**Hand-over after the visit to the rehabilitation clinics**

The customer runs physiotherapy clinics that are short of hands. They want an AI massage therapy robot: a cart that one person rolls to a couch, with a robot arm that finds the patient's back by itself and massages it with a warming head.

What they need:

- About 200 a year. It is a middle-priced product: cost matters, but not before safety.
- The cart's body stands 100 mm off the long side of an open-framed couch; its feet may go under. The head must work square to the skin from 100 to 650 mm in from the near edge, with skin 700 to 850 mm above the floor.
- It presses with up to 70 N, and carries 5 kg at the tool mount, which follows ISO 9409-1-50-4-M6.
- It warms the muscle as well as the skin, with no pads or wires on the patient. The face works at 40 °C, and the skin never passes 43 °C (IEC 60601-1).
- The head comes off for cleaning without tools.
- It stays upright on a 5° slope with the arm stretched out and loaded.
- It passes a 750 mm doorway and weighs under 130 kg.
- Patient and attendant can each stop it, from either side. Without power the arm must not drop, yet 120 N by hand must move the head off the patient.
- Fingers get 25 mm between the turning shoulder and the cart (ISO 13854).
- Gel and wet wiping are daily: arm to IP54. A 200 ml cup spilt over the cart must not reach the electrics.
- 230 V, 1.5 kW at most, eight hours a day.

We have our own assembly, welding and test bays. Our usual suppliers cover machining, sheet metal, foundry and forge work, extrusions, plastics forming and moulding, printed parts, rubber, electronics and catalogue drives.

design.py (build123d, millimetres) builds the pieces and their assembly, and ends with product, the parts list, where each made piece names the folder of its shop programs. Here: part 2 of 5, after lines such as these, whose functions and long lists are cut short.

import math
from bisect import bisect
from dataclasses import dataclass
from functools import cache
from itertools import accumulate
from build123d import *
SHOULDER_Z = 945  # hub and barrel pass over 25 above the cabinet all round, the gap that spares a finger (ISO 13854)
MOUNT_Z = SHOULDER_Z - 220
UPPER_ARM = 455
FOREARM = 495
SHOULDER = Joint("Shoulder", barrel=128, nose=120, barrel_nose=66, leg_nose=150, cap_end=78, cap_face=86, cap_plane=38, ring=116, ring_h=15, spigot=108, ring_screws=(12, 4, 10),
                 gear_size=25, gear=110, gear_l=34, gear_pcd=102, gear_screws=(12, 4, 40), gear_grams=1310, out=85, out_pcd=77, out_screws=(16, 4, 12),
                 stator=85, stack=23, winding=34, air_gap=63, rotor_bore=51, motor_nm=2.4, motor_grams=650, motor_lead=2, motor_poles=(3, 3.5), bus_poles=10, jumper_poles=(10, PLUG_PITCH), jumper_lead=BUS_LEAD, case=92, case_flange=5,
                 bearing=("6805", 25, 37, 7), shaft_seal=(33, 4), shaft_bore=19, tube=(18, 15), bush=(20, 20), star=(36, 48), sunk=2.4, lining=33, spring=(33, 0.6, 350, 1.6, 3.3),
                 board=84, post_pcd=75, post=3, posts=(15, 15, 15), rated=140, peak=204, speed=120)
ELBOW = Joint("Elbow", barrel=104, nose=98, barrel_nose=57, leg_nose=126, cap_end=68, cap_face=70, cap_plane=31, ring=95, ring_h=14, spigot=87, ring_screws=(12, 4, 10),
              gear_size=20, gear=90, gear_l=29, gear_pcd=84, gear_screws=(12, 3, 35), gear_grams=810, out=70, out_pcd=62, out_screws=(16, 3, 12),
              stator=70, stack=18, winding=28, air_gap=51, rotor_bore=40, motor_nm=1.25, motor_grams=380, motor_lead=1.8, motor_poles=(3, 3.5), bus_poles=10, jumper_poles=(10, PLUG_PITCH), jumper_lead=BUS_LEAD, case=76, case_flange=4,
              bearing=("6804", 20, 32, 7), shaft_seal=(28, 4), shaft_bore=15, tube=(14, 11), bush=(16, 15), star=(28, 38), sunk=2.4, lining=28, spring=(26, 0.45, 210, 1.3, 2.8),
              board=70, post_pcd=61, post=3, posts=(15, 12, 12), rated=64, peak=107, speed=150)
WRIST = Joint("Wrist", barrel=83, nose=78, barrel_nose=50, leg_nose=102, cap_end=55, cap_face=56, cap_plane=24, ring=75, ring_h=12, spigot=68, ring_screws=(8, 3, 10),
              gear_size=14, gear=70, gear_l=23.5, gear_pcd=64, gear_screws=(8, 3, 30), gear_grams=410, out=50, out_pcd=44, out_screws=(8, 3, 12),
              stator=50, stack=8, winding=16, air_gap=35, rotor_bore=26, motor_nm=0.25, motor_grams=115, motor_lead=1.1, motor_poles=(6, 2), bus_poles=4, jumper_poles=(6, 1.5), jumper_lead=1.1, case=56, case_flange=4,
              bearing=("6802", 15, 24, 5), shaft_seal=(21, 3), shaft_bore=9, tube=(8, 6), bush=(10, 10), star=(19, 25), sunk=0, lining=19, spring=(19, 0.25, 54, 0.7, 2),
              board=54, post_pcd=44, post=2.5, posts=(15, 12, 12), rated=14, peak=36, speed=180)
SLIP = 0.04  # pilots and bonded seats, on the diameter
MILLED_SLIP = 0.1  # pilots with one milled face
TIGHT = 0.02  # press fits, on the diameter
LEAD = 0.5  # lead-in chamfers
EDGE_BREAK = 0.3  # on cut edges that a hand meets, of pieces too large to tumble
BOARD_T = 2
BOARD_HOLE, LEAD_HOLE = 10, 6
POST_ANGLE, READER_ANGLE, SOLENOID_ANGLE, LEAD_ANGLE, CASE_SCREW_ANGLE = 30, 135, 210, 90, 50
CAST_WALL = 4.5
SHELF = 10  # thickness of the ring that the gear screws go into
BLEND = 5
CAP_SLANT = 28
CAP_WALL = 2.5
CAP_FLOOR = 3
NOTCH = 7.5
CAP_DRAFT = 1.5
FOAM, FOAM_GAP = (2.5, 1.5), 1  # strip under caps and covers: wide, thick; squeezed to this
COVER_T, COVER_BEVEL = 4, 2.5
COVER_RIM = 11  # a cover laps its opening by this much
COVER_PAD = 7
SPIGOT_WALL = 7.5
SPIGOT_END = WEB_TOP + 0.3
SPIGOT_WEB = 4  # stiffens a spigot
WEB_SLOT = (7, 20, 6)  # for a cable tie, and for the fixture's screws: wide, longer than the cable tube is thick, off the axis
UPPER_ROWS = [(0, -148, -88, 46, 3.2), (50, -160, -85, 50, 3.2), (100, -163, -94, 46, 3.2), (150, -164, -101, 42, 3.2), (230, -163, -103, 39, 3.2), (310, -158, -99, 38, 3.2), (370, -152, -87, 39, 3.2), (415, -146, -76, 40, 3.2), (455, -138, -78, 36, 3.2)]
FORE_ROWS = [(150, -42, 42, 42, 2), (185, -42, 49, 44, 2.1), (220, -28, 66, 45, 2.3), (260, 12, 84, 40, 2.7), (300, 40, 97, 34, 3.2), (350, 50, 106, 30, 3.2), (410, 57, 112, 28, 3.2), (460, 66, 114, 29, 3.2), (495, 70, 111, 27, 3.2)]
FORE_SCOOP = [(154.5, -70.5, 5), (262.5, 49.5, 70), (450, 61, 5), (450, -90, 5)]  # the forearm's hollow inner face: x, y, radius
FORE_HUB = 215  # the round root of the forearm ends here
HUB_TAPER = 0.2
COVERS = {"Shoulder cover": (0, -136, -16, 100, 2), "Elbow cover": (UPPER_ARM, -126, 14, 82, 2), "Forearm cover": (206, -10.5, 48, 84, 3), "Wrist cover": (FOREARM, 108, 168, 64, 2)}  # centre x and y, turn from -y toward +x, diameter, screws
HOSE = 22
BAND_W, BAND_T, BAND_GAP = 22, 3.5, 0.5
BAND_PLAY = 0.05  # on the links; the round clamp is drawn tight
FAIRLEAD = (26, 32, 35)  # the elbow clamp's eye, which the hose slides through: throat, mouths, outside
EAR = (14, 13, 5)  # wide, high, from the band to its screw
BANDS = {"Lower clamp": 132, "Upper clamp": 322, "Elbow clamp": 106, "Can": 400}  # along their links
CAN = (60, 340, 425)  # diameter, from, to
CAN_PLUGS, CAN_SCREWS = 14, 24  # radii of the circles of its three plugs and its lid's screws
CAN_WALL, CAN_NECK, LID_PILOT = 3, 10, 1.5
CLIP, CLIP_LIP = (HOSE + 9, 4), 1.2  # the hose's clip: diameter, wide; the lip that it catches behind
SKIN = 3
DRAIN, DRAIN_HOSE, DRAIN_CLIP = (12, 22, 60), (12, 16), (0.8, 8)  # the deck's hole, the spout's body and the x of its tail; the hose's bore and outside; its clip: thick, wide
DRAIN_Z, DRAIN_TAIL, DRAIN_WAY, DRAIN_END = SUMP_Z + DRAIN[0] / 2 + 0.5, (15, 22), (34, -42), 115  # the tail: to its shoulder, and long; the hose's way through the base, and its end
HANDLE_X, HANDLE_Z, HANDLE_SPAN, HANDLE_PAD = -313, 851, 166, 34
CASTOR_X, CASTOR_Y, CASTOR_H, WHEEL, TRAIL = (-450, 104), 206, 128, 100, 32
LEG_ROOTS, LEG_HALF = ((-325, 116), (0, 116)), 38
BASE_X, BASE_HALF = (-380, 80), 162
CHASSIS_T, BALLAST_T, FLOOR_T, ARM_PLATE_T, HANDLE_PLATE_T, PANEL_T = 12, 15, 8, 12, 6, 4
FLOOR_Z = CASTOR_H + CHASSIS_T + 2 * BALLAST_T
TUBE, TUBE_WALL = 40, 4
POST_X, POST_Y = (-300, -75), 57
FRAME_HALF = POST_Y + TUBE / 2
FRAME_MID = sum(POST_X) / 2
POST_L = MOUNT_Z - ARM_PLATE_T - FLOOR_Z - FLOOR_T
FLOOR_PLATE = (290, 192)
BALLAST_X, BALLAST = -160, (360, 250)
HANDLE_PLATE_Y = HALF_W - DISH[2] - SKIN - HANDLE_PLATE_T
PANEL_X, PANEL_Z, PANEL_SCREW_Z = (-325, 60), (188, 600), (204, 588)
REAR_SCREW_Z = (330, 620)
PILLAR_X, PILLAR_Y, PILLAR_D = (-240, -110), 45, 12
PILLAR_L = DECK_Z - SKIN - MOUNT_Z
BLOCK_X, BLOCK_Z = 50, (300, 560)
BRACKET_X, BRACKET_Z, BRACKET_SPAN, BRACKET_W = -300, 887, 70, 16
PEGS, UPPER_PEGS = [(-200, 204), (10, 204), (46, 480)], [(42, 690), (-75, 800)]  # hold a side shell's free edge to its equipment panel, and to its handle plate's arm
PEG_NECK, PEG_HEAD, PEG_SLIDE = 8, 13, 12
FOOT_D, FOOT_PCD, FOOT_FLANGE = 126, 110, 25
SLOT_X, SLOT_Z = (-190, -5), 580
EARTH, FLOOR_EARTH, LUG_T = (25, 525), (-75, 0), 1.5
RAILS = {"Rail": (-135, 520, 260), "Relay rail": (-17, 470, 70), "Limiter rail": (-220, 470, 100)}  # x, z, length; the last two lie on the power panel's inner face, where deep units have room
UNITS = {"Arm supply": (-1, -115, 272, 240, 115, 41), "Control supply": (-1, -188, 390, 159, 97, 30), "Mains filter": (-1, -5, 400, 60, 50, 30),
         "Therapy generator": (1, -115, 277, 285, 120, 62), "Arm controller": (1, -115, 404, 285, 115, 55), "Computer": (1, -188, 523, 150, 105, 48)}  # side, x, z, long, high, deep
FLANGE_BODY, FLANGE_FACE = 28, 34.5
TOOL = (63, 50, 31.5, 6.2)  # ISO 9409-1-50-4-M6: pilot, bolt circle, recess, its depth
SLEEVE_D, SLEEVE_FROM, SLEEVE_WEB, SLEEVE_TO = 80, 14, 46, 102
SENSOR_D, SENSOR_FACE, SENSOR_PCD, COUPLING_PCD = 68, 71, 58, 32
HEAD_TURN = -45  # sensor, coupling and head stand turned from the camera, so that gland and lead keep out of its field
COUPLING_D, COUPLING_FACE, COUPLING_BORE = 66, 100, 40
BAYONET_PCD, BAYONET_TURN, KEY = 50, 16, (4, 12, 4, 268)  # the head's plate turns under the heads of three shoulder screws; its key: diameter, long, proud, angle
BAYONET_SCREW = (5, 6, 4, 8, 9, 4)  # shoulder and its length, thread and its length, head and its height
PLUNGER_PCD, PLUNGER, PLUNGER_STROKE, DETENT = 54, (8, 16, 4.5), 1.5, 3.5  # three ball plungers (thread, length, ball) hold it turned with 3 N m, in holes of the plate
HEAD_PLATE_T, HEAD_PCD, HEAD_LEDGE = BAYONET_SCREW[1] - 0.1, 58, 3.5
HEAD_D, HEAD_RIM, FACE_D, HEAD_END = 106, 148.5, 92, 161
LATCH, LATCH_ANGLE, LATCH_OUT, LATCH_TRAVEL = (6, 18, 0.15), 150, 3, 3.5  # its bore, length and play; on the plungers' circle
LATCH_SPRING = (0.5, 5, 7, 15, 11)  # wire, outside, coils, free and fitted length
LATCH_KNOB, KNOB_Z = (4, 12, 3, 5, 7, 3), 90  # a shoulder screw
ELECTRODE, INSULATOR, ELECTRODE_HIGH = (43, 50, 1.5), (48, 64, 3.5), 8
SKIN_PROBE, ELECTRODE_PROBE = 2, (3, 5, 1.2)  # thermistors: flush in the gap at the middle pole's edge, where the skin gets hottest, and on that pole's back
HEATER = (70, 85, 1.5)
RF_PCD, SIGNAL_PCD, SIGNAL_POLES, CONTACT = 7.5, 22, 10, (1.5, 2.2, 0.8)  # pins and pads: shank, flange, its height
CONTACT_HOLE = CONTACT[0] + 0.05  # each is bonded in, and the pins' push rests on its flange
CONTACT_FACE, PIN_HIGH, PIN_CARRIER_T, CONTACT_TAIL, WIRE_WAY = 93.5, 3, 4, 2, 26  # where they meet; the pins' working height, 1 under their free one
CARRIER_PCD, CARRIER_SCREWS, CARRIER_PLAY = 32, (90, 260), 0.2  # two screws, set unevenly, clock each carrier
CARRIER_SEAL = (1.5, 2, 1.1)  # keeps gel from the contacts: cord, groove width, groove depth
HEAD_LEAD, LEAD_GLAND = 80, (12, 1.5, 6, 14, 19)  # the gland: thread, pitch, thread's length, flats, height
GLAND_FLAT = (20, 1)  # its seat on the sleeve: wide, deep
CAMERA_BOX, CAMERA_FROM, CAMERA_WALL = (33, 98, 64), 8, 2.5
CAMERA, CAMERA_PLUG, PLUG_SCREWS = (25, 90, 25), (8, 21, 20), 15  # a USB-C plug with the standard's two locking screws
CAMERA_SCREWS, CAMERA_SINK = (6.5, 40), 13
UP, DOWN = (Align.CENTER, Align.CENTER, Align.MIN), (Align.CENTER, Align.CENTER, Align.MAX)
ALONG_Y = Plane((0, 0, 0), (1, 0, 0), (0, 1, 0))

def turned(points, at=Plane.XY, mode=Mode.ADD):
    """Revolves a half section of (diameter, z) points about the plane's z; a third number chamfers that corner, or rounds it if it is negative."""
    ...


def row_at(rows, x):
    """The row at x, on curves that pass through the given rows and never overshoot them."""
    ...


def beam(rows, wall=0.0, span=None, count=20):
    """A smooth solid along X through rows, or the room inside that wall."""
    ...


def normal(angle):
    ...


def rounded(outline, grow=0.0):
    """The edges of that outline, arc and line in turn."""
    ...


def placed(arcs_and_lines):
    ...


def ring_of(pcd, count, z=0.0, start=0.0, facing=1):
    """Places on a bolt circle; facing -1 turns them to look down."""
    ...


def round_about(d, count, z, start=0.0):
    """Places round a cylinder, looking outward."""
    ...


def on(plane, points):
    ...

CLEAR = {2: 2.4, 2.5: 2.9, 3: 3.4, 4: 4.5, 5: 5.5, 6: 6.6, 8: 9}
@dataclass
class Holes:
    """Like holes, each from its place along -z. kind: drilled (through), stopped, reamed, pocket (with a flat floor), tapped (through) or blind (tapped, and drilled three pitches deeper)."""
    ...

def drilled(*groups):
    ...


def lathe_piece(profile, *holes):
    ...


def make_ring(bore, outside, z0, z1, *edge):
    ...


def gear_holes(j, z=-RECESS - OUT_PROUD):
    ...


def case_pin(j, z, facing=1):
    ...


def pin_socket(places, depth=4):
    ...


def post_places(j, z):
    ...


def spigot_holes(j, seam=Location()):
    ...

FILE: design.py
def make_drive_board(j):
    """Its sockets and power parts stand on z = BOARD_T, toward the cap."""
    with BuildPart() as board:
        with BuildSketch():
            Circle(j.board / 2)
            Circle(BOARD_HOLE / 2, mode=Mode.SUBTRACT)
            with PolarLocations(j.post_pcd / 2, 3, -POST_ANGLE):
                Circle(j.post / 2 + 0.1, mode=Mode.SUBTRACT)
        extrude(amount=BOARD_T)
    return board.part


# Housings and caps. The barrel lies along y with its cap toward +y, and the leg points to +z.


def seams(j):
    """The joint frames of barrel and leg."""
    return Plane((0, -j.barrel_nose, 0), (1, 0, 0), (0, -1, 0)), Plane.XY.offset(j.leg_nose)


def barrel_profile(j, wall=0.0):
    """The barrel swells from its nose and narrows to the end of the cap."""
    with BuildSketch(mode=Mode.PRIVATE) as half:
        with BuildLine():
            side = Spline((j.nose / 2 - wall, -j.barrel_nose), (j.barrel / 2 - wall, -j.barrel_nose / 8), (j.barrel / 2 - 3.5 - wall * 1.03, j.cap_end / 2), (j.cap_face / 2 + 3 - wall * 1.15, j.cap_end))
            Polyline(side @ 1, (0, j.cap_end), (0, -j.barrel_nose), side @ 0)
        make_face()
    return half.sketch


def barrel(j, wall=0.0):
    """The seam of its surface lies opposite the leg."""
    return revolve(barrel_profile(j, wall).rotate(Axis.Y, 90), Axis.Y, mode=Mode.PRIVATE)


def cap_seat(j):
    slant = math.radians(CAP_SLANT)
    return Plane((0, j.cap_plane, 0), (1, 0, 0), (0, math.cos(slant), -math.sin(slant)))


def cap_rim(j):
    return cap_seat(j).offset(FOAM_GAP)


@cache
def housing_body(j):
    with BuildPart() as body:
        add(barrel(j))
        Cylinder(j.nose / 2, j.leg_nose, align=UP, rotation=(0, 0, 90))
        fillet(body.edges(Select.NEW), BLEND)
    return body.part


def gear_bore(j, stock=0.0, past=1.0):
    """The seat of gear and motor case in a nose."""
    return [(0, past), (j.gear + MILLED_SLIP - 2 * stock, past), (j.gear + MILLED_SLIP - 2 * stock, j.seat + stock), (j.case + 1 - 2 * stock, j.seat + stock), (j.case + 1 - 2 * stock, j.seat - SHELF - 1), (0, j.seat - SHELF - 1)]


@cache
def housing_room(j):
    """The cored hollow behind both shelves. The barrel's wall runs on through the leg as far as its own shelf."""
    across, along = seams(j)
    back = j.seat - SHELF
    with BuildPart() as room:
        turned([(0, back), (j.nose - 2 * CAST_WALL, back), (j.nose - 2 * CAST_WALL, -j.leg_nose), (0, -j.leg_nose)], along.rotated((0, 0, 90)))
        turned([(0, 0), (j.nose + 1, 0), (j.nose + 1, j.seat), (j.gear + 1.5, back), (0, back)], across.rotated((0, 90, 0)), Mode.SUBTRACT)
        add(split(barrel(j, CAST_WALL), across.offset(back), Keep.BOTTOM, mode=Mode.PRIVATE))
    return room.part


def shelf_holes(j, seam):
    return [Holes([seam.location * at for at in gear_holes(j, j.seat)], j.gear_screws[1], SHELF + 1, "tapped"), pin_socket([seam.location * at for at in case_pin(j, j.seat)])]


def make_housing(j):
    with BuildPart() as housing:
        add(housing_body(j))
        split(bisect_by=cap_seat(j), keep=Keep.BOTTOM)
        add(housing_room(j), mode=Mode.SUBTRACT)
        for seam in seams(j):
            turned(gear_bore(j), seam, Mode.SUBTRACT)
            turned([(0, 0), (j.gear + MILLED_SLIP + 2 * LEAD, 0), (j.gear + MILLED_SLIP, -LEAD), (0, -LEAD)], seam, Mode.SUBTRACT)
            drilled(*shelf_holes(j, seam))
    return housing.part


def cap_screws(j, lift=CAP_FLOOR):
    return [seams(j)[0].location * at for at in post_places(j, j.board_faces[2] - lift)]


def cap_room(j):
    """The inside of a cap, with a boss under each notch that blends into its walls."""
    with BuildPart() as room:
        add(barrel(j, CAP_WALL))
        split(bisect_by=ALONG_Y.offset(j.cap_end - CAP_WALL - 0.4), keep=Keep.BOTTOM)
        fillet(room.faces().sort_by(Axis.Y)[-1].edges(), CAP_WALL)
        with BuildSketch(*cap_screws(j, 0)):
            with Locations((10, 0)):
                SlotCenterToCenter(20, NOTCH + 4)
        extrude(amount=30, taper=-CAP_DRAFT, mode=Mode.SUBTRACT)
        fillet(room.edges(Select.NEW), CAP_WALL / 2)
    return room.part


def make_cap(j):
    with BuildPart() as cap:
        add(barrel(j))
        fillet(cap.faces().sort_by(Axis.Y)[-1].edges(), j.barrel / 26)
        add(cap_room(j), mode=Mode.SUBTRACT)
        split(bisect_by=cap_rim(j))
        turned([(0, 0), (j.cap_face - 14, 0), (j.cap_face - 17, -1), (0, -1)], ALONG_Y.offset(j.cap_end), Mode.SUBTRACT)
        with BuildSketch(*cap_screws(j)):  # the screws sit in notches of the rim
            with Locations((10, 0)):
                SlotCenterToCenter(20, NOTCH)
        extrude(amount=30, taper=-CAP_DRAFT, mode=Mode.SUBTRACT)
        drilled(Holes(cap_screws(j), CLEAR[j.post], CAP_FLOOR))
    return cap.part


def make_cap_foam(j):
    """Stuck along the housing's seat; drawn at its free thickness."""
    with BuildPart() as foam:
        add(barrel(j, 0.2))
        add(barrel(j, CAP_WALL), mode=Mode.SUBTRACT)
        split(bisect_by=cap_seat(j))
        split(bisect_by=cap_seat(j).offset(FOAM[1]), keep=Keep.BOTTOM)
    return foam.part


# Links. They lie along x, and z = 0 is the parting of their moulds.

UPPER_SEAMS = (Plane((0, -SHOULDER.barrel_nose, 0), (1, 0, 0), (0, -1, 0)), Plane((UPPER_ARM, -ELBOW.barrel_nose, 0), (-1, 0, 0), (0, -1, 0)))
FORE_SEAMS = (Plane((ELBOW.leg_nose, 0, 0), (0, -1, 0), (1, 0, 0)), Plane((FOREARM, WRIST.barrel_nose, 0), (-1, 0, 0), (0, 1, 0)))
UPPER_ENDS = ((SHOULDER, UPPER_SEAMS[0], "Shoulder cover"), (ELBOW, UPPER_SEAMS[1], "Elbow cover"))
FORE_ENDS = ((ELBOW, FORE_SEAMS[0], "Forearm cover"), (WRIST, FORE_SEAMS[1], "Wrist cover"))


def cover_seat(name):
    x, y, turn, _, _ = COVERS[name]
    return Plane((x, y, 0), (0, 0, 1), (math.sin(math.radians(turn)), -math.cos(math.radians(turn)), 0))


def cover_opening(name):
    return COVERS[name][3] - 2 * COVER_RIM


def cover_screws(name, z=0.0):
    _, _, _, d, count = COVERS[name]
    return ring_of(d - COVER_RIM, count, z, 90 if count == 3 else 60)


def cover_threads(name):
    return Holes([cover_seat(name).location * at for at in cover_screws(name)], 3, 5, "blind")


def make_cover(name):
    d, lip, groove = COVERS[name][3], cover_opening(name) - 0.6, cover_opening(name) + 2 * FOAM[0] + 0.8
    profile = [(0, 1), (lip - 4, 1), (lip - 4, -2), (lip, -2, LEAD), (lip, FOAM_GAP), (groove, FOAM_GAP), (groove, 0), (d, 0), (d, COVER_T - COVER_BEVEL), (d - 2 * COVER_BEVEL, COVER_T), (0, COVER_T)]
    return lathe_piece(profile, Holes(cover_screws(name, COVER_T), CLEAR[3], COVER_T, counterbore=(6.2, 1.8)))


def make_cover_foam(name):
    return make_ring(cover_opening(name), cover_opening(name) + 2 * FOAM[0], 0, FOAM[1])


def hub(j, cover, wall=0.0):
    """Half section of a link's end behind its seam, or of the room in it."""
    end = FORE_HUB - j.leg_nose if cover == "Forearm cover" else abs(COVERS[cover][1]) - j.barrel_nose + 20
    tip = j.ring - (0.03 if cover == "Forearm cover" else HUB_TAPER) * (end - j.ring_top)
    if wall:
        return [(0, j.ring_top + SPIGOT_WEB), (j.spigot - 2 * SPIGOT_WALL, j.ring_top + SPIGOT_WEB), (j.ring - 2 * wall - 2, j.ring_top + 10), (tip - 2 * wall, end - wall), (0, end - wall)]
    return [(0, j.ring_top), (j.ring, j.ring_top), (tip, end), (0, end)]


def scoop(grow=0.0):
    """What the forearm's inner face leaves free, with draft from the parting."""
    return Solid.make_loft([Wire(rounded(FORE_SCOOP, grow + abs(z) / 28)).moved(Pos(0, 0, z)) for z in (-56, 0, 56)], ruled=True)


@cache
def link_body(name, wall=0.0):
    """A link as it is cast, without spigots and cover seats; with a wall, its hollow."""
    rows, ends = (UPPER_ROWS, UPPER_ENDS) if name == "Upper arm" else (FORE_ROWS, FORE_ENDS)
    with BuildPart() as body:
        add(beam(rows, wall))
        for j, seam, cover in ends:
            turned(hub(j, cover, wall), seam)
        if name == "Forearm":
            add(scoop(wall), mode=Mode.SUBTRACT)
        for j, seam, cover in ends if wall else ():
            if cover == "Forearm cover":
                with Locations(cover_seat(cover).offset(-wall)):
                    Cylinder(COVERS[cover][3] / 2 + wall, 2 * wall, align=UP, mode=Mode.SUBTRACT)
            else:
                split(bisect_by=cover_seat(cover).offset(-wall), keep=Keep.BOTTOM)
            with Locations(*cover_threads(cover).places):  # pads for the cover's screws
                Cylinder(COVER_RIM / 2 + 1.5, COVER_PAD + 3, align=DOWN, mode=Mode.SUBTRACT)
    return body.part


def spigot_room(j, seam, start=0.0):
    """A spigot's bore, and the cable's way through the web behind it."""
    with BuildPart(mode=Mode.PRIVATE) as room:
        turned([(0, start), (j.spigot - 2 * SPIGOT_WALL, start), (j.spigot - 2 * SPIGOT_WALL, j.ring_top, -2), (0, j.ring_top)], seam)
        with BuildSketch(seam.offset(j.ring_top)):
            Circle(j.tube[0] / 2 + 2)
            with Locations((WEB_SLOT[2], 0)):
                SlotCenterToCenter(j.tube[0] + WEB_SLOT[1], WEB_SLOT[0], rotation=90)
        extrude(amount=SPIGOT_WEB)
    return room.part


def make_link(name, ends):
    with BuildPart() as link:
        add(link_body(name))
        for j, seam, cover in ends:
            turned([(0, SPIGOT_END), (j.spigot, SPIGOT_END, LEAD), (j.spigot, j.ring_top + 1), (0, j.ring_top + 1)], seam)
            if cover == "Forearm cover":
                with Locations(cover_seat(cover)):
                    Cylinder(COVERS[cover][3] / 2 + 0.5, 10, align=UP, mode=Mode.SUBTRACT)
            else:
                split(bisect_by=cover_seat(cover), keep=Keep.BOTTOM)
        add(link_body(name, CAST_WALL), mode=Mode.SUBTRACT)
        for j, seam, cover in ends:
            add(spigot_room(j, seam), mode=Mode.SUBTRACT)
            drilled(Holes([cover_seat(cover).location], cover_opening(cover), COVER_PAD + 3.5), *spigot_holes(j, seam.location), cover_threads(cover))
    return link.part


def make_upper_arm():
    return make_link("Upper arm", UPPER_ENDS)


def make_forearm():
    return make_link("Forearm", FORE_ENDS)


def foot_profile():
    """In the frame of axis 1, whose z points down."""
    j, sole = SHOULDER, SHOULDER_Z - SHOULDER.leg_nose - MOUNT_Z
    bore = j.spigot - 2 * SPIGOT_WALL
    return [(bore, SPIGOT_END, LEAD), (j.spigot, SPIGOT_END, LEAD), (j.spigot, j.ring_top), (j.ring, j.ring_top, 0.3), (j.ring, sole - FOOT_FLANGE - 5), (FOOT_D, sole - FOOT_FLANGE), (FOOT_D, sole, 1), (bore, sole, LEAD)]


def foot_holes():
    sole = SHOULDER_Z - SHOULDER.leg_nose - MOUNT_Z
    return [Holes(ring_of(FOOT_PCD, 4, sole, 45), 8, 16, "blind"), Holes(ring_of(FOOT_PCD, 2, sole), 5.1, 6, "pocket"), *spigot_holes(SHOULDER)]


def make_foot():
    return lathe_piece(foot_profile(), *foot_holes())


# Hose clamps: two halves that screws draw shut round a link. They lie in the link's frame, with the hose toward +z.


def band_row(name):
    x = BANDS[name]
    if name == "Elbow clamp":
        return [x, -ELBOW.nose / 2, ELBOW.nose / 2, ELBOW.nose / 2, 2]
    return row_at(FORE_ROWS if name == "Can" else UPPER_ROWS, x)


def band_body(name, grow, extra=0.0):
    x0, x1 = BANDS[name] - BAND_W / 2 - extra, BANDS[name] + BAND_W / 2 + extra
    if name == "Elbow clamp":
        return Solid.make_cylinder(ELBOW.nose / 2 + grow, x1 - x0, Plane((x0, 0, 0), (0, 1, 0), (1, 0, 0)))
    return beam(FORE_ROWS if name == "Can" else UPPER_ROWS, -grow, (x0, x1), 4)


def hose_eye(name):
    """Where the hose passes a clamp, or enters the can."""
    x, y0, y1, half, _ = band_row(name)
    rise = {"Can": CAN[0] / 2 + 1, "Elbow clamp": FAIRLEAD[2] / 2 + 2 * EAR[2] - BAND_T}.get(name, HOSE / 2 + 2 * EAR[2])
    return Vector(x, (y0 + y1) / 2, half + BAND_T + rise)


def band_split(name):
    """A hose clamp parts through its eye; the can's band parts across."""
    x, y0, y1, _, _ = band_row(name)
    return Plane((x, (y0 + y1) / 2, 0), (1, 0, 0), (0, 0, 1) if name == "Can" else (0, 1, 0))


def band_screws(name, z=0.0):
    _, y0, y1, half, _ = band_row(name)
    reach = ((y1 - y0) / 2 if name == "Can" else half) + BAND_T + EAR[2] - 1
    return [at * Rot(180, 0, 0) for at in on(band_split(name), [(0, side * reach, z) for side in (-1, 1)])]


def can_end():
    """The outer face of the can's lid."""
    eye = hose_eye("Can")
    return Plane((CAN[2], eye.Y, eye.Z), (0, 0, 1), (1, 0, 0)).location


def can_sockets(z=0.0):
    return [can_end() * at for at in ring_of(2 * CAN_PLUGS, 3, z)]


def lid_screws(z=0.0):
    return ring_of(2 * CAN_SCREWS, 3, z, 60)


def make_clamp(name, side):
    """side 1: the half with the pilot holes; side -1: the half under the screw heads."""
    eye = hose_eye(name)
    along = Plane((0, eye.Y, eye.Z), (0, 1, 0), (1, 0, 0))
    with BuildPart() as clamp:
        add(band_body(name, BAND_T))
        with Locations(*band_screws(name)):
            Box(BAND_W - 4, EAR[0], 2 * EAR[1])
        if name == "Can":
            mouth, bore, bosses = CAN[2] - CAN_WALL, CAN[0] - 2 * CAN_WALL, [can_end() * at for at in lid_screws(-CAN_WALL - LID_PILOT)]
            turned([(0, CAN[1]), (CAN[0], CAN[1], -6), (CAN[0], mouth), (0, mouth)], along)
            with Locations(eye - Vector(0, 0, CAN[0] / 2)):
                Box(BAND_W - 2, 34, 20)
            neck, lip = CAN[1] + CAN_NECK, CAN[1] + CAN_NECK - CLIP_LIP
            groove = [(HOSE + 1, lip - CLIP[1] - 0.4), (CLIP[0] + 0.4, lip - CLIP[1] - 0.4), (CLIP[0] + 0.4, lip), (CLIP[0] - 1, lip), (CLIP[0] - 1, neck, LEAD)]
            turned([(0, CAN[1]), (HOSE + 1, CAN[1]), *groove, (bore, neck), (bore, mouth), (0, mouth)], along, Mode.SUBTRACT)
            with Locations(*bosses):
                Cylinder(4, 14, align=DOWN)
            drilled(Holes(bosses, 2.3, 11))
        elif name == "Elbow clamp":
            (throat, mouth, outside), half = FAIRLEAD, BAND_W / 2 - 1
            with Locations(along.offset(eye.X)):
                Cylinder(outside / 2, 2 * half)
            turned([(0, -half), (mouth, -half), (throat, -half / 3, -8), (throat, half / 3, -8), (mouth, half), (0, half)], along.offset(eye.X), Mode.SUBTRACT)
        else:
            with Locations(along.offset(eye.X)):
                Cylinder(HOSE / 2 + BAND_T + 0.5, BAND_W - 2)
                Cylinder(HOSE / 2 + 0.5, BAND_W, mode=Mode.SUBTRACT)
        add(band_body(name, -TIGHT / 2 if name == "Elbow clamp" else BAND_PLAY, 1), mode=Mode.SUBTRACT)
        split(bisect_by=band_split(name).offset(side * BAND_GAP), keep=Keep.TOP if side > 0 else Keep.BOTTOM)
        drilled(Holes(band_screws(name), 2.3, EAR[1]) if side > 0 else Holes(band_screws(name, -EAR[1]), 3.2, EAR[1], counterbore=(6.2, 7)))
    return clamp.part


def make_can_lid():
    """Its outer face is z = 0."""
    pilot, back = CAN[0] - 2 * CAN_WALL - 0.5, -CAN_WALL - LID_PILOT
    return lathe_piece([(0, back), (pilot, back, LEAD), (pilot, -CAN_WALL), (CAN[0], -CAN_WALL), (CAN[0], 0, -2), (0, 0)], Holes(ring_of(2 * CAN_PLUGS, 3), 12.4, -back), Holes(lid_screws(), 3.2, -back))


def make_hose_clip():
    """An open ring that springs into a groove of the can's neck. Its bore sits in a corrugation of the hose, which is drawn plain"""
    with BuildPart() as clip:
        turned([(HOSE, 0), (CLIP[0], 0, 0.8), (CLIP[0], CLIP[1]), (HOSE, CLIP[1])])
        Box(CLIP[0], 5, CLIP[1], align=(Align.MIN, Align.CENTER, Align.MIN), mode=Mode.SUBTRACT)
    return clip.part


def make_socket():
    """Round panel socket with its plug, on z = 0."""
    return lathe_piece([(0, -9), (12, -9), (12, 0), (16, 0), (16, 3), (13, 3), (13, 8), (15, 8), (15, 17), (12, 17), (12, 30), (8, 38), (0, 38)])


# Head, in the frame of axis 6


def tool_flange_profile():
    j, (pilot, _, recess, deep) = WRIST, TOOL
    bore = j.spigot - 2 * SPIGOT_WALL
    return [(bore, SPIGOT_END, LEAD), (j.spigot, SPIGOT_END, LEAD), (j.spigot, j.ring_top), (j.ring, j.ring_top, 0.3), (j.ring, FLANGE_BODY, 1), (pilot, FLANGE_BODY), (pilot, FLANGE_FACE, 1),
            (recess, FLANGE_FACE, 1), (recess, FLANGE_FACE - deep), (14, FLANGE_FACE - deep), (14, 16), (bore, 16)]


def tool_screws(z):
    return ring_of(TOOL[1], 4, z, 45)


def tool_pin(z, facing=1):
    return ring_of(TOOL[1], 1, z, 0, facing)


def tool_flange_holes():
    """ISO 9409-1-50-4-M6, with its pin hole 45 degrees from the screws."""
    return [Holes(tool_screws(FLANGE_FACE), 6, 9, "blind"), Holes(tool_pin(FLANGE_FACE), 6, TOOL[3], "reamed"), *spigot_holes(WRIST)]


def make_tool_flange():
    return lathe_piece(tool_flange_profile(), *tool_flange_holes())


def sleeve_profile():
    skirt, pilot = WRIST.ring + 1, TOOL[0] + SLIP
    return [(skirt, SLEEVE_FROM), (SLEEVE_D, SLEEVE_FROM, LEAD), (SLEEVE_D, SLEEVE_TO, LEAD), (SENSOR_D + 4, SLEEVE_TO, LEAD), (SENSOR_D + 4, SLEEVE_TO - 5), (SENSOR_D + 1, SLEEVE_TO - 8),
            (SENSOR_D + 1, SLEEVE_WEB + 3), (SENSOR_D + SLIP, SLEEVE_WEB + 2), (SENSOR_D + SLIP, SLEEVE_WEB),
            (14, SLEEVE_WEB), (14, FLANGE_FACE), (pilot, FLANGE_FACE), (pilot, FLANGE_BODY + 1, LEAD), (skirt, FLANGE_BODY + 1)]


def sensor_screws(z):
    return ring_of(SENSOR_PCD, 4, z, 22.5)


def camera_screws(x):
    return [Pos(x, side * CAMERA_SCREWS[0], CAMERA_SCREWS[1]) * Rot(0, 90, 0) for side in (-1, 1)]


def head_lead_hole(d):
    return round_about(d, 1, HEAD_LEAD)


def gland_seat():
    return head_lead_hole(SLEEVE_D - 2 * GLAND_FLAT[1])


def knob_hole(d):
    return round_about(d, 1, KNOB_Z - LATCH_TRAVEL / 2, LATCH_ANGLE)


def sleeve_holes():
    """In the head's frame. The latch's knob keeps clear of it, as it belongs to the sensor's free side."""
    web, back = SLEEVE_WEB - FLANGE_FACE, lambda places: [Rot(0, 0, -HEAD_TURN) * at for at in places]
    return [Holes(back(tool_screws(SLEEVE_WEB)), CLEAR[6], web, counterbore=(11, 7)), Holes(back(tool_pin(SLEEVE_WEB)), 6.1, web), Holes(sensor_screws(SLEEVE_WEB), 4, web, "tapped"),
            Holes(back(camera_screws(SLEEVE_D / 2)), 3, 8, "blind"), Holes(gland_seat(), LEAD_GLAND[0], 5.5, "tapped", fine=LEAD_GLAND[1]), Holes(knob_hole(SLEEVE_D), LATCH_KNOB[0] + LATCH_TRAVEL + 2.5, 7)]


def make_sleeve():
    with BuildPart() as sleeve:
        turned(sleeve_profile())
        with Locations(*gland_seat()):
            Box(GLAND_FLAT[0], SLEEVE_D, 2 * GLAND_FLAT[1], align=UP, mode=Mode.SUBTRACT)
        drilled(*sleeve_holes())
    return sleeve.part


def coupling_screws(z):
    return ring_of(COUPLING_PCD, 4, z, 45)


def sensor_threads():
    return Holes(coupling_screws(SENSOR_FACE), 4, 7)


def make_force_sensor():
    rim = SENSOR_FACE - 3
    return lathe_piece([(10, SLEEVE_WEB), (SENSOR_D, SLEEVE_WEB, LEAD), (SENSOR_D, rim, LEAD), (44, rim), (44, SENSOR_FACE, LEAD), (10, SENSOR_FACE)], Holes(sensor_screws(rim), CLEAR[4], 25, counterbore=(7.6, 5)), sensor_threads())


PIN_DECK = CONTACT_FACE - PIN_HIGH
CARRIER_SEAT = PIN_DECK - PIN_CARRIER_T
LATCH_FOOT = COUPLING_FACE + LATCH_OUT - LATCH[1]


def coupling_profile():
    floor = HEAD_LEAD - 1
    return [(44 + SLIP, SENSOR_FACE - 2, 0.3), (COUPLING_D, SENSOR_FACE - 2, LEAD), (COUPLING_D, COUPLING_FACE, LEAD), (COUPLING_BORE, COUPLING_FACE, 1), (COUPLING_BORE, CARRIER_SEAT), (WIRE_WAY, CARRIER_SEAT),
            (WIRE_WAY, floor), (14, floor), (14, SENSOR_FACE), (44 + SLIP, SENSOR_FACE)]


def bayonet_screws(z):
    return ring_of(BAYONET_PCD, 3, z, -BAYONET_TURN / 2)


def plungers(z, facing=1):
    return ring_of(PLUNGER_PCD, 3, z, 60, facing)


def head_key(z):
    return ring_of(PLUNGER_PCD, 1, z, KEY[3])


def latch(z, facing=1):
    return ring_of(PLUNGER_PCD, 1, z, LATCH_ANGLE, facing)


def carrier_screws(z):
    return [at for angle in CARRIER_SCREWS for at in ring_of(CARRIER_PCD, 1, z, angle)]


def coupling_holes():
    """The lead's hole leaves 2 all round lead and gland, which belong to the sensor's fixed side. The ends of the knob's hole stop the latch."""
    long = COUPLING_FACE - SENSOR_FACE
    return [Holes(coupling_screws(CARRIER_SEAT), CLEAR[4], CARRIER_SEAT - SENSOR_FACE, counterbore=(7.6, CARRIER_SEAT - SENSOR_FACE - 7)), Holes(carrier_screws(CARRIER_SEAT), 2.5, 7, "blind"),
            Holes(bayonet_screws(COUPLING_FACE), BAYONET_SCREW[2], BAYONET_SCREW[3] + 1.5, "blind"), Holes(plungers(COUPLING_FACE), 6.8, long + 2), Holes(plungers(COUPLING_FACE), PLUNGER[0], PLUNGER[1] + 2, "blind"),
            Holes(head_key(COUPLING_FACE), KEY[0], KEY[1] - KEY[2], "reamed"), Holes(latch(COUPLING_FACE), LATCH[0], COUPLING_FACE - LATCH_FOOT + LATCH_SPRING[4], "pocket"),
            Holes(head_lead_hole(COUPLING_D), 9, COUPLING_D / 2 - 4, counterbore=(LEAD_GLAND[0] + 4, 4)), Holes(knob_hole(COUPLING_D), LATCH_KNOB[0] + LATCH_TRAVEL, 4, "stopped")]


def make_coupling():
    return lathe_piece(coupling_profile(), *coupling_holes())


def shoulder_screw(shoulder, long, thread, deep, head, high):
    """Its shoulder stands on z = 0."""
    with BuildPart() as screw:
        turned([(0, -deep), (thread, -deep, thread / 10), (thread, -thread / 2), (0.75 * thread, -thread / 2), (0.75 * thread, 0), (shoulder, 0), (shoulder, long), (head, long), (head, long + high, 0.4), (0, long + high)])
        with BuildSketch(Plane.XY.offset(long + high)):
            RegularPolygon(shoulder / 4, 6, major_radius=False)
        extrude(amount=-high / 2, mode=Mode.SUBTRACT)
    return screw.part


def make_bayonet_screw():
    return shoulder_screw(*BAYONET_SCREW)


def make_latch_knob():
    return shoulder_screw(*LATCH_KNOB)


def latch_pin_profile():
    d = LATCH[0] - LATCH[2]
    return [(0, 0), (d, 0, 0.3), (d, LATCH[1], 0.3), (0, LATCH[1])]


def latch_pin_thread():
    return Holes(round_about(LATCH[0] - LATCH[2], 1, KNOB_Z - LATCH_FOOT), LATCH_KNOB[2], LATCH[0], "tapped")


def make_latch_pin():
    return lathe_piece(latch_pin_profile(), latch_pin_thread())


def make_latch_spring():
    """Drawn as the tube that its coils fill"""
    wire, outside, _, _, fitted = LATCH_SPRING
    return make_ring(outside - 2 * wire, outside, 0, fitted)


def make_plunger():
    """Its nose is z = 0, and its driving slot lies at the rear."""
    thread, long, ball = PLUNGER
    with BuildPart() as body:
        turned([(0, -long), (thread, -long, 0.6), (thread, 0, 0.6), (ball - 0.4, 0), (ball + 0.1, -0.6), (ball + 0.1, -0.6 * long), (0, -0.6 * long)])
        with Locations((0, 0, -long)):
            Box(thread, 1.2, 3, mode=Mode.SUBTRACT)
    return body.part


def make_plunger_ball():
    with BuildPart() as ball:
        with Locations((0, 0, PLUNGER_STROKE - PLUNGER[2] / 2)):
            Sphere(PLUNGER[2] / 2)
    return ball.part


BALL_OUT = (PLUNGER[2] - math.sqrt(PLUNGER[2] ** 2 - DETENT**2)) / 2  # as it sits in the plate's hole


def head_plate_profile():
    top = COUPLING_FACE + HEAD_PLATE_T
    return [(WIRE_WAY, COUPLING_FACE, 0.3), (COUPLING_D + 2, COUPLING_FACE, LEAD), (COUPLING_D + 2, top, LEAD), (WIRE_WAY, top, 0.3)]


def plate_screws(z):
    return ring_of(HEAD_PCD, 3, z, 90, -1)


def face_screws(z):
    return ring_of(HEAD_PCD, 3, z, 30, -1)


def head_plate_holes():
    return [Holes(plate_screws(COUPLING_FACE), CLEAR[3], HEAD_PLATE_T, counterbore=(6, HEAD_LEDGE)), Holes(plungers(COUPLING_FACE, -1), DETENT, HEAD_PLATE_T),
            Holes(ring_of(BAYONET_PCD, 3, COUPLING_FACE, BAYONET_TURN / 2, -1), BAYONET_SCREW[4] + 0.6, HEAD_PLATE_T), Holes(latch(COUPLING_FACE, -1), LATCH[0] + 0.2, LATCH_OUT + 0.5, "pocket"),
            Holes([at * Rot(180, 0, 0) for at in carrier_screws(COUPLING_FACE)], CLEAR[2.5], HEAD_PLATE_T)]


def bayonet_slots():
    """Radius, first angle, width and depth of the screws' slots, and of the key's, which lets the head on one way only."""
    return [*((BAYONET_PCD / 2, 120 * k - BAYONET_TURN / 2, BAYONET_SCREW[0] + 0.2, HEAD_PLATE_T) for k in range(3)), (PLUNGER_PCD / 2, KEY[3], KEY[0] + 0.4, KEY[2] + 0.5)]


def arc_slots(slots, z):
    for r, start, wide, deep in slots:
        with BuildSketch(Plane.XY.offset(z), mode=Mode.PRIVATE) as way_:
            SlotArc(Edge.make_three_point_arc(*(normal(math.radians(start + BAYONET_TURN * k / 2)) * r for k in range(3))), wide)
        extrude(way_.sketch, deep, dir=(0, 0, 1), mode=Mode.SUBTRACT)


def make_head_plate():
    with BuildPart() as head_plate:
        turned(head_plate_profile())
        drilled(*head_plate_holes())
        arc_slots(bayonet_slots(), COUPLING_FACE)
    return head_plate.part

def make_head_shell():
    neck, seat = SLEEVE_TO + 1, COUPLING_FACE + HEAD_PLATE_T
    with BuildPart() as shell:
        turned([(COUPLING_D + 2.6, neck), (SLEEVE_D + 1, neck, -1.5), (SLEEVE_D + 3, neck + 9, -14), (HEAD_D, neck + 23, -14), (HEAD_D - 2, HEAD_RIM + 3, -4), (FACE_D + 0.6, HEAD_RIM + 3), (FACE_D + 0.6, HEAD_RIM), (FACE_D - 5, HEAD_RIM), (FACE_D - 5, HEAD_RIM - 3),
                (HEAD_D - 8, HEAD_RIM - 6), (HEAD_D - 7, neck + 25), (SLEEVE_D - 3, neck + 11), (SLEEVE_D - 3, seat + 3), (44, seat + 3), (44, seat), (COUPLING_D + 2.6, seat)])
        arc_slots([(r, start, BAYONET_SCREW[4] + 1.4, 4) for r, start, *_ in bayonet_slots()[:3]], seat)
        with Locations(*face_screws(seat)):  # the live face's screws lie deep in these pillars, far from the plate and the arm
            Cylinder(5, HEAD_RIM - seat, align=DOWN)
        with Locations(*plate_screws(seat)):
            Cylinder(4, 12, align=DOWN)
        drilled(Holes(face_screws(seat), CLEAR[3], HEAD_RIM - seat, counterbore=(6.4, HEAD_RIM - HEAD_LEDGE - seat)), Holes(plate_screws(seat), 2.3, 9))
    return shell.part


def face_step(sizes, play, back):
    """A stepped seat in the face, from its back to the skin: the skin's push rests on the step."""
    narrow, wide, step = sizes
    return [(narrow + play, back, 0.3), (narrow + play, HEAD_END - step), (wide + play, HEAD_END - step), (wide + play, HEAD_END)]


def skin_probes(z, facing=1):
    """One for the generator, and one for the temperature limiter."""
    return ring_of(ELECTRODE[1] + SKIN_PROBE + 1.5, 2, z, 0, facing)


def contact_face_profile():
    return [(FACE_D - 14, HEAD_END), (FACE_D, HEAD_END - 4), (FACE_D, HEAD_RIM, LEAD), *face_step(INSULATOR, 0.1, HEAD_RIM)]


def contact_face_holes():
    return [Holes(face_screws(HEAD_RIM), 3, 5.5, "blind"), Holes(skin_probes(HEAD_RIM, -1), SKIN_PROBE + 1, HEAD_END - INSULATOR[2] - HEAD_RIM)]


def make_contact_face():
    return lathe_piece(contact_face_profile(), *contact_face_holes())


def insulator_profile():
    return [*face_step(INSULATOR, 0, HEAD_RIM), *face_step(ELECTRODE, 0.1, HEAD_RIM)[::-1]]


def insulator_holes():
    return Holes(skin_probes(HEAD_END), SKIN_PROBE + 0.1, INSULATOR[2])


def make_insulator():
    return lathe_piece(insulator_profile(), insulator_holes())


def make_skin_probe():
    """Its tip is z = 0."""
    return lathe_piece([(0, 0), (SKIN_PROBE, 0), (SKIN_PROBE, HEAD_RIM - HEAD_END), (0, HEAD_RIM - HEAD_END)])


ELECTRODE_FLOOR, ELECTRODE_BORE = HEAD_END - ELECTRODE[2], ELECTRODE[0] - 2 * ELECTRODE[2]


def electrode_probes():
    return ring_of(ELECTRODE_BORE - ELECTRODE_PROBE[0] - 2, 2, ELECTRODE_FLOOR)


def make_electrode_probe():
    with BuildPart() as probe:
        Box(*ELECTRODE_PROBE, align=DOWN)
    return probe.part


def electrode_profile():
    """A thin cup, whose back follows the skin's temperature within a second."""
    back = HEAD_END - ELECTRODE_HIGH
    return [(0, ELECTRODE_FLOOR), (ELECTRODE_BORE, ELECTRODE_FLOOR), (ELECTRODE_BORE, back, 0.3), *face_step(ELECTRODE, 0, back), (0, HEAD_END)]


def make_electrode():
    return lathe_piece(electrode_profile())


def make_heater():
    """Heating ring on the face's back, with its thermistor and thermal cut-out."""
    bore, outside, thick = HEATER
    with BuildPart() as heater:
        turned([(bore, 0), (outside, 0), (outside, -thick), (bore, -thick)])
        with Locations((0, (bore + outside) / 4, -thick)):
            Box(12, 6, 4, align=DOWN)
    return heater.part


def make_lead_gland():
    """Its hexagon seats on z = 0, and its dome nut is drawn tight on the lead."""
    thread, _, deep, flats, high = LEAD_GLAND
    with BuildPart() as gland:
        turned([(0, -deep), (thread, -deep, 0.7), (thread, 0), (flats - 1, 0), (flats - 1, high, -4), (0, high)])
        for z, long in ((0, 4.6), (5.6, 6.6)):
            with BuildSketch(Plane.XY.offset(z)):
                RegularPolygon(flats / 2, 6, major_radius=False, rotation=30)
            extrude(amount=long)
        drilled(Holes([Pos(0, 0, high)], 5.1, high + deep))
    return gland.part


def contacts(z, facing=1):
    """The RF pair, then the low-voltage ring. The bayonet's turn is less than half its pitch, so no pin wipes a wrong pad."""
    return [*ring_of(RF_PCD, 2, z, 0, facing), *ring_of(SIGNAL_PCD, SIGNAL_POLES, z, 180 / SIGNAL_POLES, facing)]


def make_spring_contact():
    """Its flange rests on z = 0; drawn in one piece, at its working height"""
    (shank, flange, high), tail = CONTACT, -PIN_CARRIER_T - CONTACT_TAIL
    return lathe_piece([(0, tail), (shank, tail, 0.2), (shank, 0), (flange, 0), (flange, high), (shank, high), (shank, 2), (1, 2), (1, PIN_HIGH, 0.3), (0, PIN_HIGH)])


PAD_TAIL = COUPLING_FACE + CONTACT_TAIL


def make_contact_pad():
    """Its face is z = 0."""
    (shank, flange, high), tail = CONTACT, PAD_TAIL - CONTACT_FACE
    return lathe_piece([(0, 0), (flange, 0), (flange, high), (shank, high), (shank, tail, 0.2), (0, tail)])


def carrier_profile(z0, z1):
    d = COUPLING_BORE - CARRIER_PLAY
    return [(0, z0), (d, z0, LEAD), (d, z1, 0.3), (0, z1)]


def pin_carrier_holes():
    return [Holes(contacts(PIN_DECK), CONTACT_HOLE, PIN_CARRIER_T), Holes(carrier_screws(PIN_DECK), CLEAR[2.5], PIN_CARRIER_T)]


def make_pin_carrier():
    return lathe_piece(carrier_profile(CARRIER_SEAT, PIN_DECK), *pin_carrier_holes())


def pad_carrier_holes():
    long = COUPLING_FACE - CONTACT_FACE
    return [Holes(contacts(CONTACT_FACE, -1), CONTACT_HOLE, long, counterbore=(CONTACT[1] + 0.1, CONTACT[2])), Holes(carrier_screws(COUPLING_FACE), 2.5, long, "tapped")]


def carrier_groove():
    """Its floor's diameter, and its two walls."""
    middle = (CONTACT_FACE + COUPLING_FACE) / 2
    return round(COUPLING_BORE - CARRIER_PLAY - 2 * CARRIER_SEAL[2], 1), middle - CARRIER_SEAL[1] / 2, middle + CARRIER_SEAL[1] / 2


def make_pad_carrier():
    """It is also the head's nose in the coupling."""
    floor, z0, z1 = carrier_groove()
    with BuildPart() as carrier:
        turned(carrier_profile(CONTACT_FACE, COUPLING_FACE))
        turned([(floor, z0), (COUPLING_BORE, z0), (COUPLING_BORE, z1), (floor, z1)], mode=Mode.SUBTRACT)
        drilled(*pad_carrier_holes())
    return carrier.part


def make_carrier_seal():
    with BuildPart() as seal:
        Torus((carrier_groove()[0] + CARRIER_SEAL[0]) / 2, CARRIER_SEAL[0] / 2)
    return seal.part


CAMERA_X = SLEEVE_D / 2 - 2 + CAMERA_BOX[0] / 2
CAMERA_END = CAMERA_FROM + CAMERA_BOX[2]
CAMERA_MID = Pos(CAMERA_X + CAMERA_BOX[0] / 2 - CAMERA_WALL - CAMERA[0] / 2, 0, CAMERA_END - 1 - CAMERA[2] / 2)


def camera_sockets():
    return [Pos(CAMERA_X + 2, side * 30, CAMERA_FROM) * Rot(180, 0, 0) for side in (-1, 1)]


def camera_lead():
    """The USB socket in the camera's end."""
    return CAMERA_MID * Pos(0, CAMERA[1] / 2, 0) * Rot(-90, 0, 0)


def camera_fixings(lift=0.0):
    return [Pos(CAMERA_X + CAMERA_BOX[0] / 2 + lift, side * 22.5, CAMERA_END - 14) * Rot(0, 90, 0) for side in (-1, 1)]


def make_camera_box():
    deep, wide, _ = CAMERA_BOX
    with BuildPart() as box:
        with BuildSketch(Plane.XY.offset(CAMERA_FROM)):
            with Locations((CAMERA_X, 0)):
                RectangleRounded(deep, wide, 3)
        extrude(amount=CAMERA_BOX[2])
        with Locations((CAMERA_X + 1, 0, CAMERA_FROM + CAMERA_WALL)):
            Box(deep - 7, wide - 6, CAMERA_BOX[2], align=UP, mode=Mode.SUBTRACT)
        with Locations(camera_lead()):  # the plug's window
            Box(CAMERA_PLUG[0] + 1.5, CAMERA_PLUG[1] + 1, 10, mode=Mode.SUBTRACT)
        with Locations((CAMERA_X, 0, CAMERA_SCREWS[1])):  # block for the screws
            Box(deep - 2, 24, 10)
        Cylinder(SLEEVE_D / 2, CAMERA_END, align=UP, mode=Mode.SUBTRACT)
        drilled(Holes(camera_screws(CAMERA_X + deep / 2), CLEAR[3], deep, counterbore=(6.2, CAMERA_SINK)), Holes(camera_sockets(), 14.4, CAMERA_WALL), Holes(camera_fixings(), CLEAR[3], CAMERA_WALL))
    return box.part


def plug_screws():
    return [Pos(0, side * PLUG_SCREWS / 2) for side in (-1, 1)]


def camera_threads():
    return [Holes(camera_fixings(-CAMERA_WALL), 3, 4), Holes([camera_lead() * at for at in plug_screws()], 2, 4)]


def make_camera():
    with BuildPart() as camera:
        with Locations(CAMERA_MID):
            Box(*CAMERA)
        fillet(camera.edges().filter_by(Axis.Z), 6)
        with Locations(camera_lead()):
            Box(2.6, 8.4, 7, align=DOWN, mode=Mode.SUBTRACT)
        drilled(*camera_threads(), Holes([CAMERA_MID * Pos(0, y, CAMERA[2] / 2) for y in (-30, -12, 14, 30)], 9, 1))
    return camera.part


def make_camera_plug():
    """Its moulding stands on z = 0. Its two thumbscrews are drawn as one with it"""
    thick, wide, long = CAMERA_PLUG
    with BuildPart() as plug:
        with BuildSketch():
            RectangleRounded(thick, wide, 2.5)
        extrude(amount=long)
        Box(2.4, 8.2, 6.5, align=DOWN)
        Cylinder(3, long + 8, align=UP)
        with Locations(*plug_screws()):
            Cylinder(1, 3, align=DOWN)
            Cylinder(2.5, long + 7, align=UP)
    return plug.part


def make_camera_socket():
    with BuildPart() as socket:
        Cylinder(7, 9, align=DOWN)
        Box(19, 19, 2.5, align=UP)
        drilled(Holes([Pos(0, 0, 2.5)], 9, 6))
    return socket.part


# Base and frame. Plates lie on z = 0 in the cart's x and y.

CASTORS = [(x, side * CASTOR_Y) for x in CASTOR_X for side in (-1, 1)]
POSTS = [(x, side * POST_Y) for x in POST_X for side in (-1, 1)]
FRAME_BOLTS = [(FRAME_MID + dx, side * 80) for dx in (-52, 52) for side in (-1, 1)]
COVER_SCREWS = [(x, side * 108) for x in (-200, -20) for side in (-1, 1)]
PILLARS = [(x, side * PILLAR_Y) for x in PILLAR_X for side in (-1, 1)]


def base_outline():
    """Clockwise corners of the base: four legs with round ends, splayed from its body."""
    points = []
    for (root_x, root_y), tip_x, end_x, side in ((LEG_ROOTS[k], CASTOR_X[k], BASE_X[k], side) for k, side in ((0, 1), (1, 1), (1, -1), (0, -1))):
        tip = Vector(tip_x, side * CASTOR_Y)
        along = (tip - Vector(root_x, side * root_y)).normalized()
        leg = []
        for across in (Vector(-along.Y, along.X) * LEG_HALF, Vector(along.Y, -along.X) * LEG_HALF):
            edge = tip + across
            reach = (side * BASE_HALF - edge.Y) / along.Y if across.Y * side > 0 else (end_x - edge.X) / along.X
            leg.append([(*tuple(edge + along * reach)[:2], 70, 14), (*tuple(edge + along * LEG_HALF)[:2], LEG_HALF - 3, 14)])
        points += leg[0] + leg[1][::-1]
    return points


def plate(outline, thickness, *holes):
    with BuildPart() as piece:
        extrude(outline, thickness, dir=(0, 0, 1))
        drilled(*holes)
    return piece.part


def through(points, thickness, d, kind="drilled"):
    return Holes([Pos(x, y, thickness) for x, y in points], d, thickness, kind)


def chassis_outline():
    with BuildSketch() as outline:
        placed(rounded(base_outline(), -12))
    return outline.sketch


def chassis_holes():
    """Tapped from below, where the frame bolts' holes lie open and are countersunk."""
    castors, bolts = ([Pos(x, y, 0) * Rot(180, 0, 0) for x, y in points] for points in (CASTORS, FRAME_BOLTS))
    return [Holes(castors, 12, CHASSIS_T, "tapped"), Holes(bolts, 8, CHASSIS_T, "tapped", sink=8 + 2 * LEAD), through([DRAIN_WAY], CHASSIS_T, DRAIN_HOSE[1] + 2)]


def make_chassis_plate():
    """Its lower edge lies open under the leg cover's skirt."""
    with BuildPart() as chassis:
        add(plate(chassis_outline(), CHASSIS_T, *chassis_holes()))
        chamfer(chassis.faces().sort_by(Axis.Z)[0].outer_wire().edges(), EDGE_BREAK)
    return chassis.part


def ballast_outline():
    with BuildSketch() as outline:
        with Locations((BALLAST_X, 0)):
            RectangleRounded(*BALLAST, 15)
    return outline.sketch


def ballast_holes():
    return [through(FRAME_BOLTS, BALLAST_T, CLEAR[8]), through(COVER_SCREWS, BALLAST_T, 5, "tapped"), through([(FRAME_MID, 0)], BALLAST_T, 16)]


def make_ballast():
    return plate(ballast_outline(), BALLAST_T, *ballast_holes())


def floor_outline(grow=0.0):
    with BuildSketch(mode=Mode.PRIVATE) as outline:
        with Locations((FRAME_MID, 0)):
            RectangleRounded(FLOOR_PLATE[0] + 2 * grow, FLOOR_PLATE[1] + 2 * grow, 10 + grow)
    return outline.sketch


def floor_holes():
    return [through(FRAME_BOLTS, FLOOR_T, CLEAR[8]), through([(FRAME_MID, 0)], FLOOR_T, 8, "tapped"), through([FLOOR_EARTH], FLOOR_T, 4, "tapped"), through(POSTS, FLOOR_T, 8)]


def make_floor_plate():
    return plate(floor_outline(), FLOOR_T, *floor_holes())


def arm_plate_outline():
    back, front, half = POST_X[0] - TUBE / 2 - 8, FOOT_D / 2 + 5, FRAME_HALF
    with BuildSketch() as outline:
        placed(rounded([(back, half, 6), (front, half, 72), (front, -half, 72), (back, -half, 6)]))
        Circle(30, mode=Mode.SUBTRACT)  # the arm's cable
        with Locations((FRAME_MID + 10, 0)):
            RectangleRounded(150, 56, 15, mode=Mode.SUBTRACT)
    return outline.sketch


def arm_plate_holes():
    """The foot's face: four M8 and two pins on 110."""
    return [Holes(ring_of(FOOT_PCD, 4, ARM_PLATE_T, 45), CLEAR[8], ARM_PLATE_T), Holes(ring_of(FOOT_PCD, 2, ARM_PLATE_T), 5, ARM_PLATE_T, "reamed"), through(PILLARS, ARM_PLATE_T, CLEAR[5])]


def make_arm_plate():
    return plate(arm_plate_outline(), ARM_PLATE_T, *arm_plate_holes())


def square_tube(length, *holes):
    with BuildPart() as tube:
        with BuildSketch():
            RectangleRounded(TUBE, TUBE, TUBE_WALL * 1.5)
            RectangleRounded(TUBE - 2 * TUBE_WALL, TUBE - 2 * TUBE_WALL, TUBE_WALL / 2, mode=Mode.SUBTRACT)
        extrude(amount=length)
        drilled(*holes)
    return tube.part


def post_holes():
    """Tapped on both flanks and on the back, so that one post serves all four corners."""
    foot = FLOOR_Z + FLOOR_T
    sides = [at for z in PANEL_SCREW_Z for at in round_about(TUBE, 2, z - foot, 90)]
    return [Holes(sides + [at for z in REAR_SCREW_Z for at in round_about(TUBE, 1, z - foot, 180)], 4, TUBE_WALL, "tapped")]


def make_post():
    return square_tube(POST_L, *post_holes())


def cross_beam_holes():
    return [Holes(round_about(TUBE, 1, HANDLE_PLATE_Y), 5, TUBE_WALL)]


def make_cross_beam():
    return square_tube(2 * HANDLE_PLATE_Y, *cross_beam_holes())


# Upright plates lie in the cart's x and z.

HANDLE_SCREWS = [(HANDLE_X + side * HANDLE_SPAN / 2, HANDLE_Z) for side in (-1, 1)]
BRACKET_SCREWS = [(BRACKET_X + side * BRACKET_SPAN / 2, BRACKET_Z) for side in (-1, 1)]
PANEL_SCREWS = [(x, z) for x in POST_X for z in PANEL_SCREW_Z]
RAIL_SCREWS = {name: [(x + side * (long / 2 - 10), z) for side in (-1, 1)] for name, (x, z, long) in RAILS.items()}


def keyholes(pegs):
    """A side shell goes on behind its place, and slides forward until the handle's screws fit."""
    with BuildSketch(mode=Mode.PRIVATE) as holes:
        with Locations(*[(x - PEG_SLIDE, z) for x, z in pegs]):
            Circle(PEG_HEAD / 2 + 1)
            with Locations((PEG_SLIDE / 2 + 0.5, 0)):
                SlotCenterToCenter(PEG_SLIDE + 1, PEG_NECK + 1)
    return holes.sketch


def handle_plate_outline():
    """Its arm follows the side shell's slope."""
    with BuildSketch() as outline:
        placed(rounded([(-412, 872, 8), (-380, 897, 8), (-215, 897, 30), (20, 772, 100), (68, 672, 10), (10, 672, 10), (-15, 738, 60), (-215, 820, 40), (-268, 716, 8), (-332, 716, 8), (-412, 825, 20)]))
        add(keyholes(UPPER_PEGS), mode=Mode.SUBTRACT)
    return outline.sketch


def handle_plate_holes():
    return [through(HANDLE_SCREWS, HANDLE_PLATE_T, 6, "tapped"), through(BRACKET_SCREWS, HANDLE_PLATE_T, CLEAR[4])]


def make_handle_plate():
    return plate(handle_plate_outline(), HANDLE_PLATE_T, *handle_plate_holes())


def unit_ears(name):
    _, _, _, long, high, _ = UNITS[name]
    return [(u * (long / 2 + 6), v * (high / 2 - 12)) for u in (-1, 1) for v in ((-1, 1) if high > 60 else (0,))]


def panel_outline():
    with BuildSketch() as outline:
        with Locations((sum(PANEL_X) / 2, sum(PANEL_Z) / 2)):
            RectangleRounded(PANEL_X[1] - PANEL_X[0], PANEL_Z[1] - PANEL_Z[0], 6)
        with Locations(*[(x, SLOT_Z) for x in SLOT_X]):  # cable ways
            SlotOverall(90, 18, mode=Mode.SUBTRACT)
        add(keyholes(PEGS), mode=Mode.SUBTRACT)
    return outline.sketch


def panel_holes(side):
    taps = [(u[1] + dx, u[2] + dz) for name, u in UNITS.items() if u[0] == side for dx, dz in unit_ears(name)] + (sum(RAIL_SCREWS.values(), [EARTH]) if side < 0 else [])
    return [through(PANEL_SCREWS + [(BLOCK_X, z) for z in BLOCK_Z], PANEL_T, CLEAR[4]), through(taps, PANEL_T, 4, "tapped")]


def make_power_panel():
    return plate(panel_outline(), PANEL_T, *panel_holes(-1))


def make_control_panel():
    return plate(panel_outline(), PANEL_T, *panel_holes(1))


def pillar_holes():
    return [Holes([Pos(0, 0, PILLAR_L), Rot(180, 0, 0)], 5, 12, "blind")]


def make_deck_pillar():
    return lathe_piece([(0, 0), (PILLAR_D, 0), (PILLAR_D, PILLAR_L), (0, PILLAR_L)], *pillar_holes())


# Formed covers


def leg_cover_holes():
    return [Holes([Pos(x, y, 0) for x, y in COVER_SCREWS], 6, SKIN), Holes([Pos(*DRAIN_WAY)], DRAIN_HOSE[1] + 0.5, SKIN)]
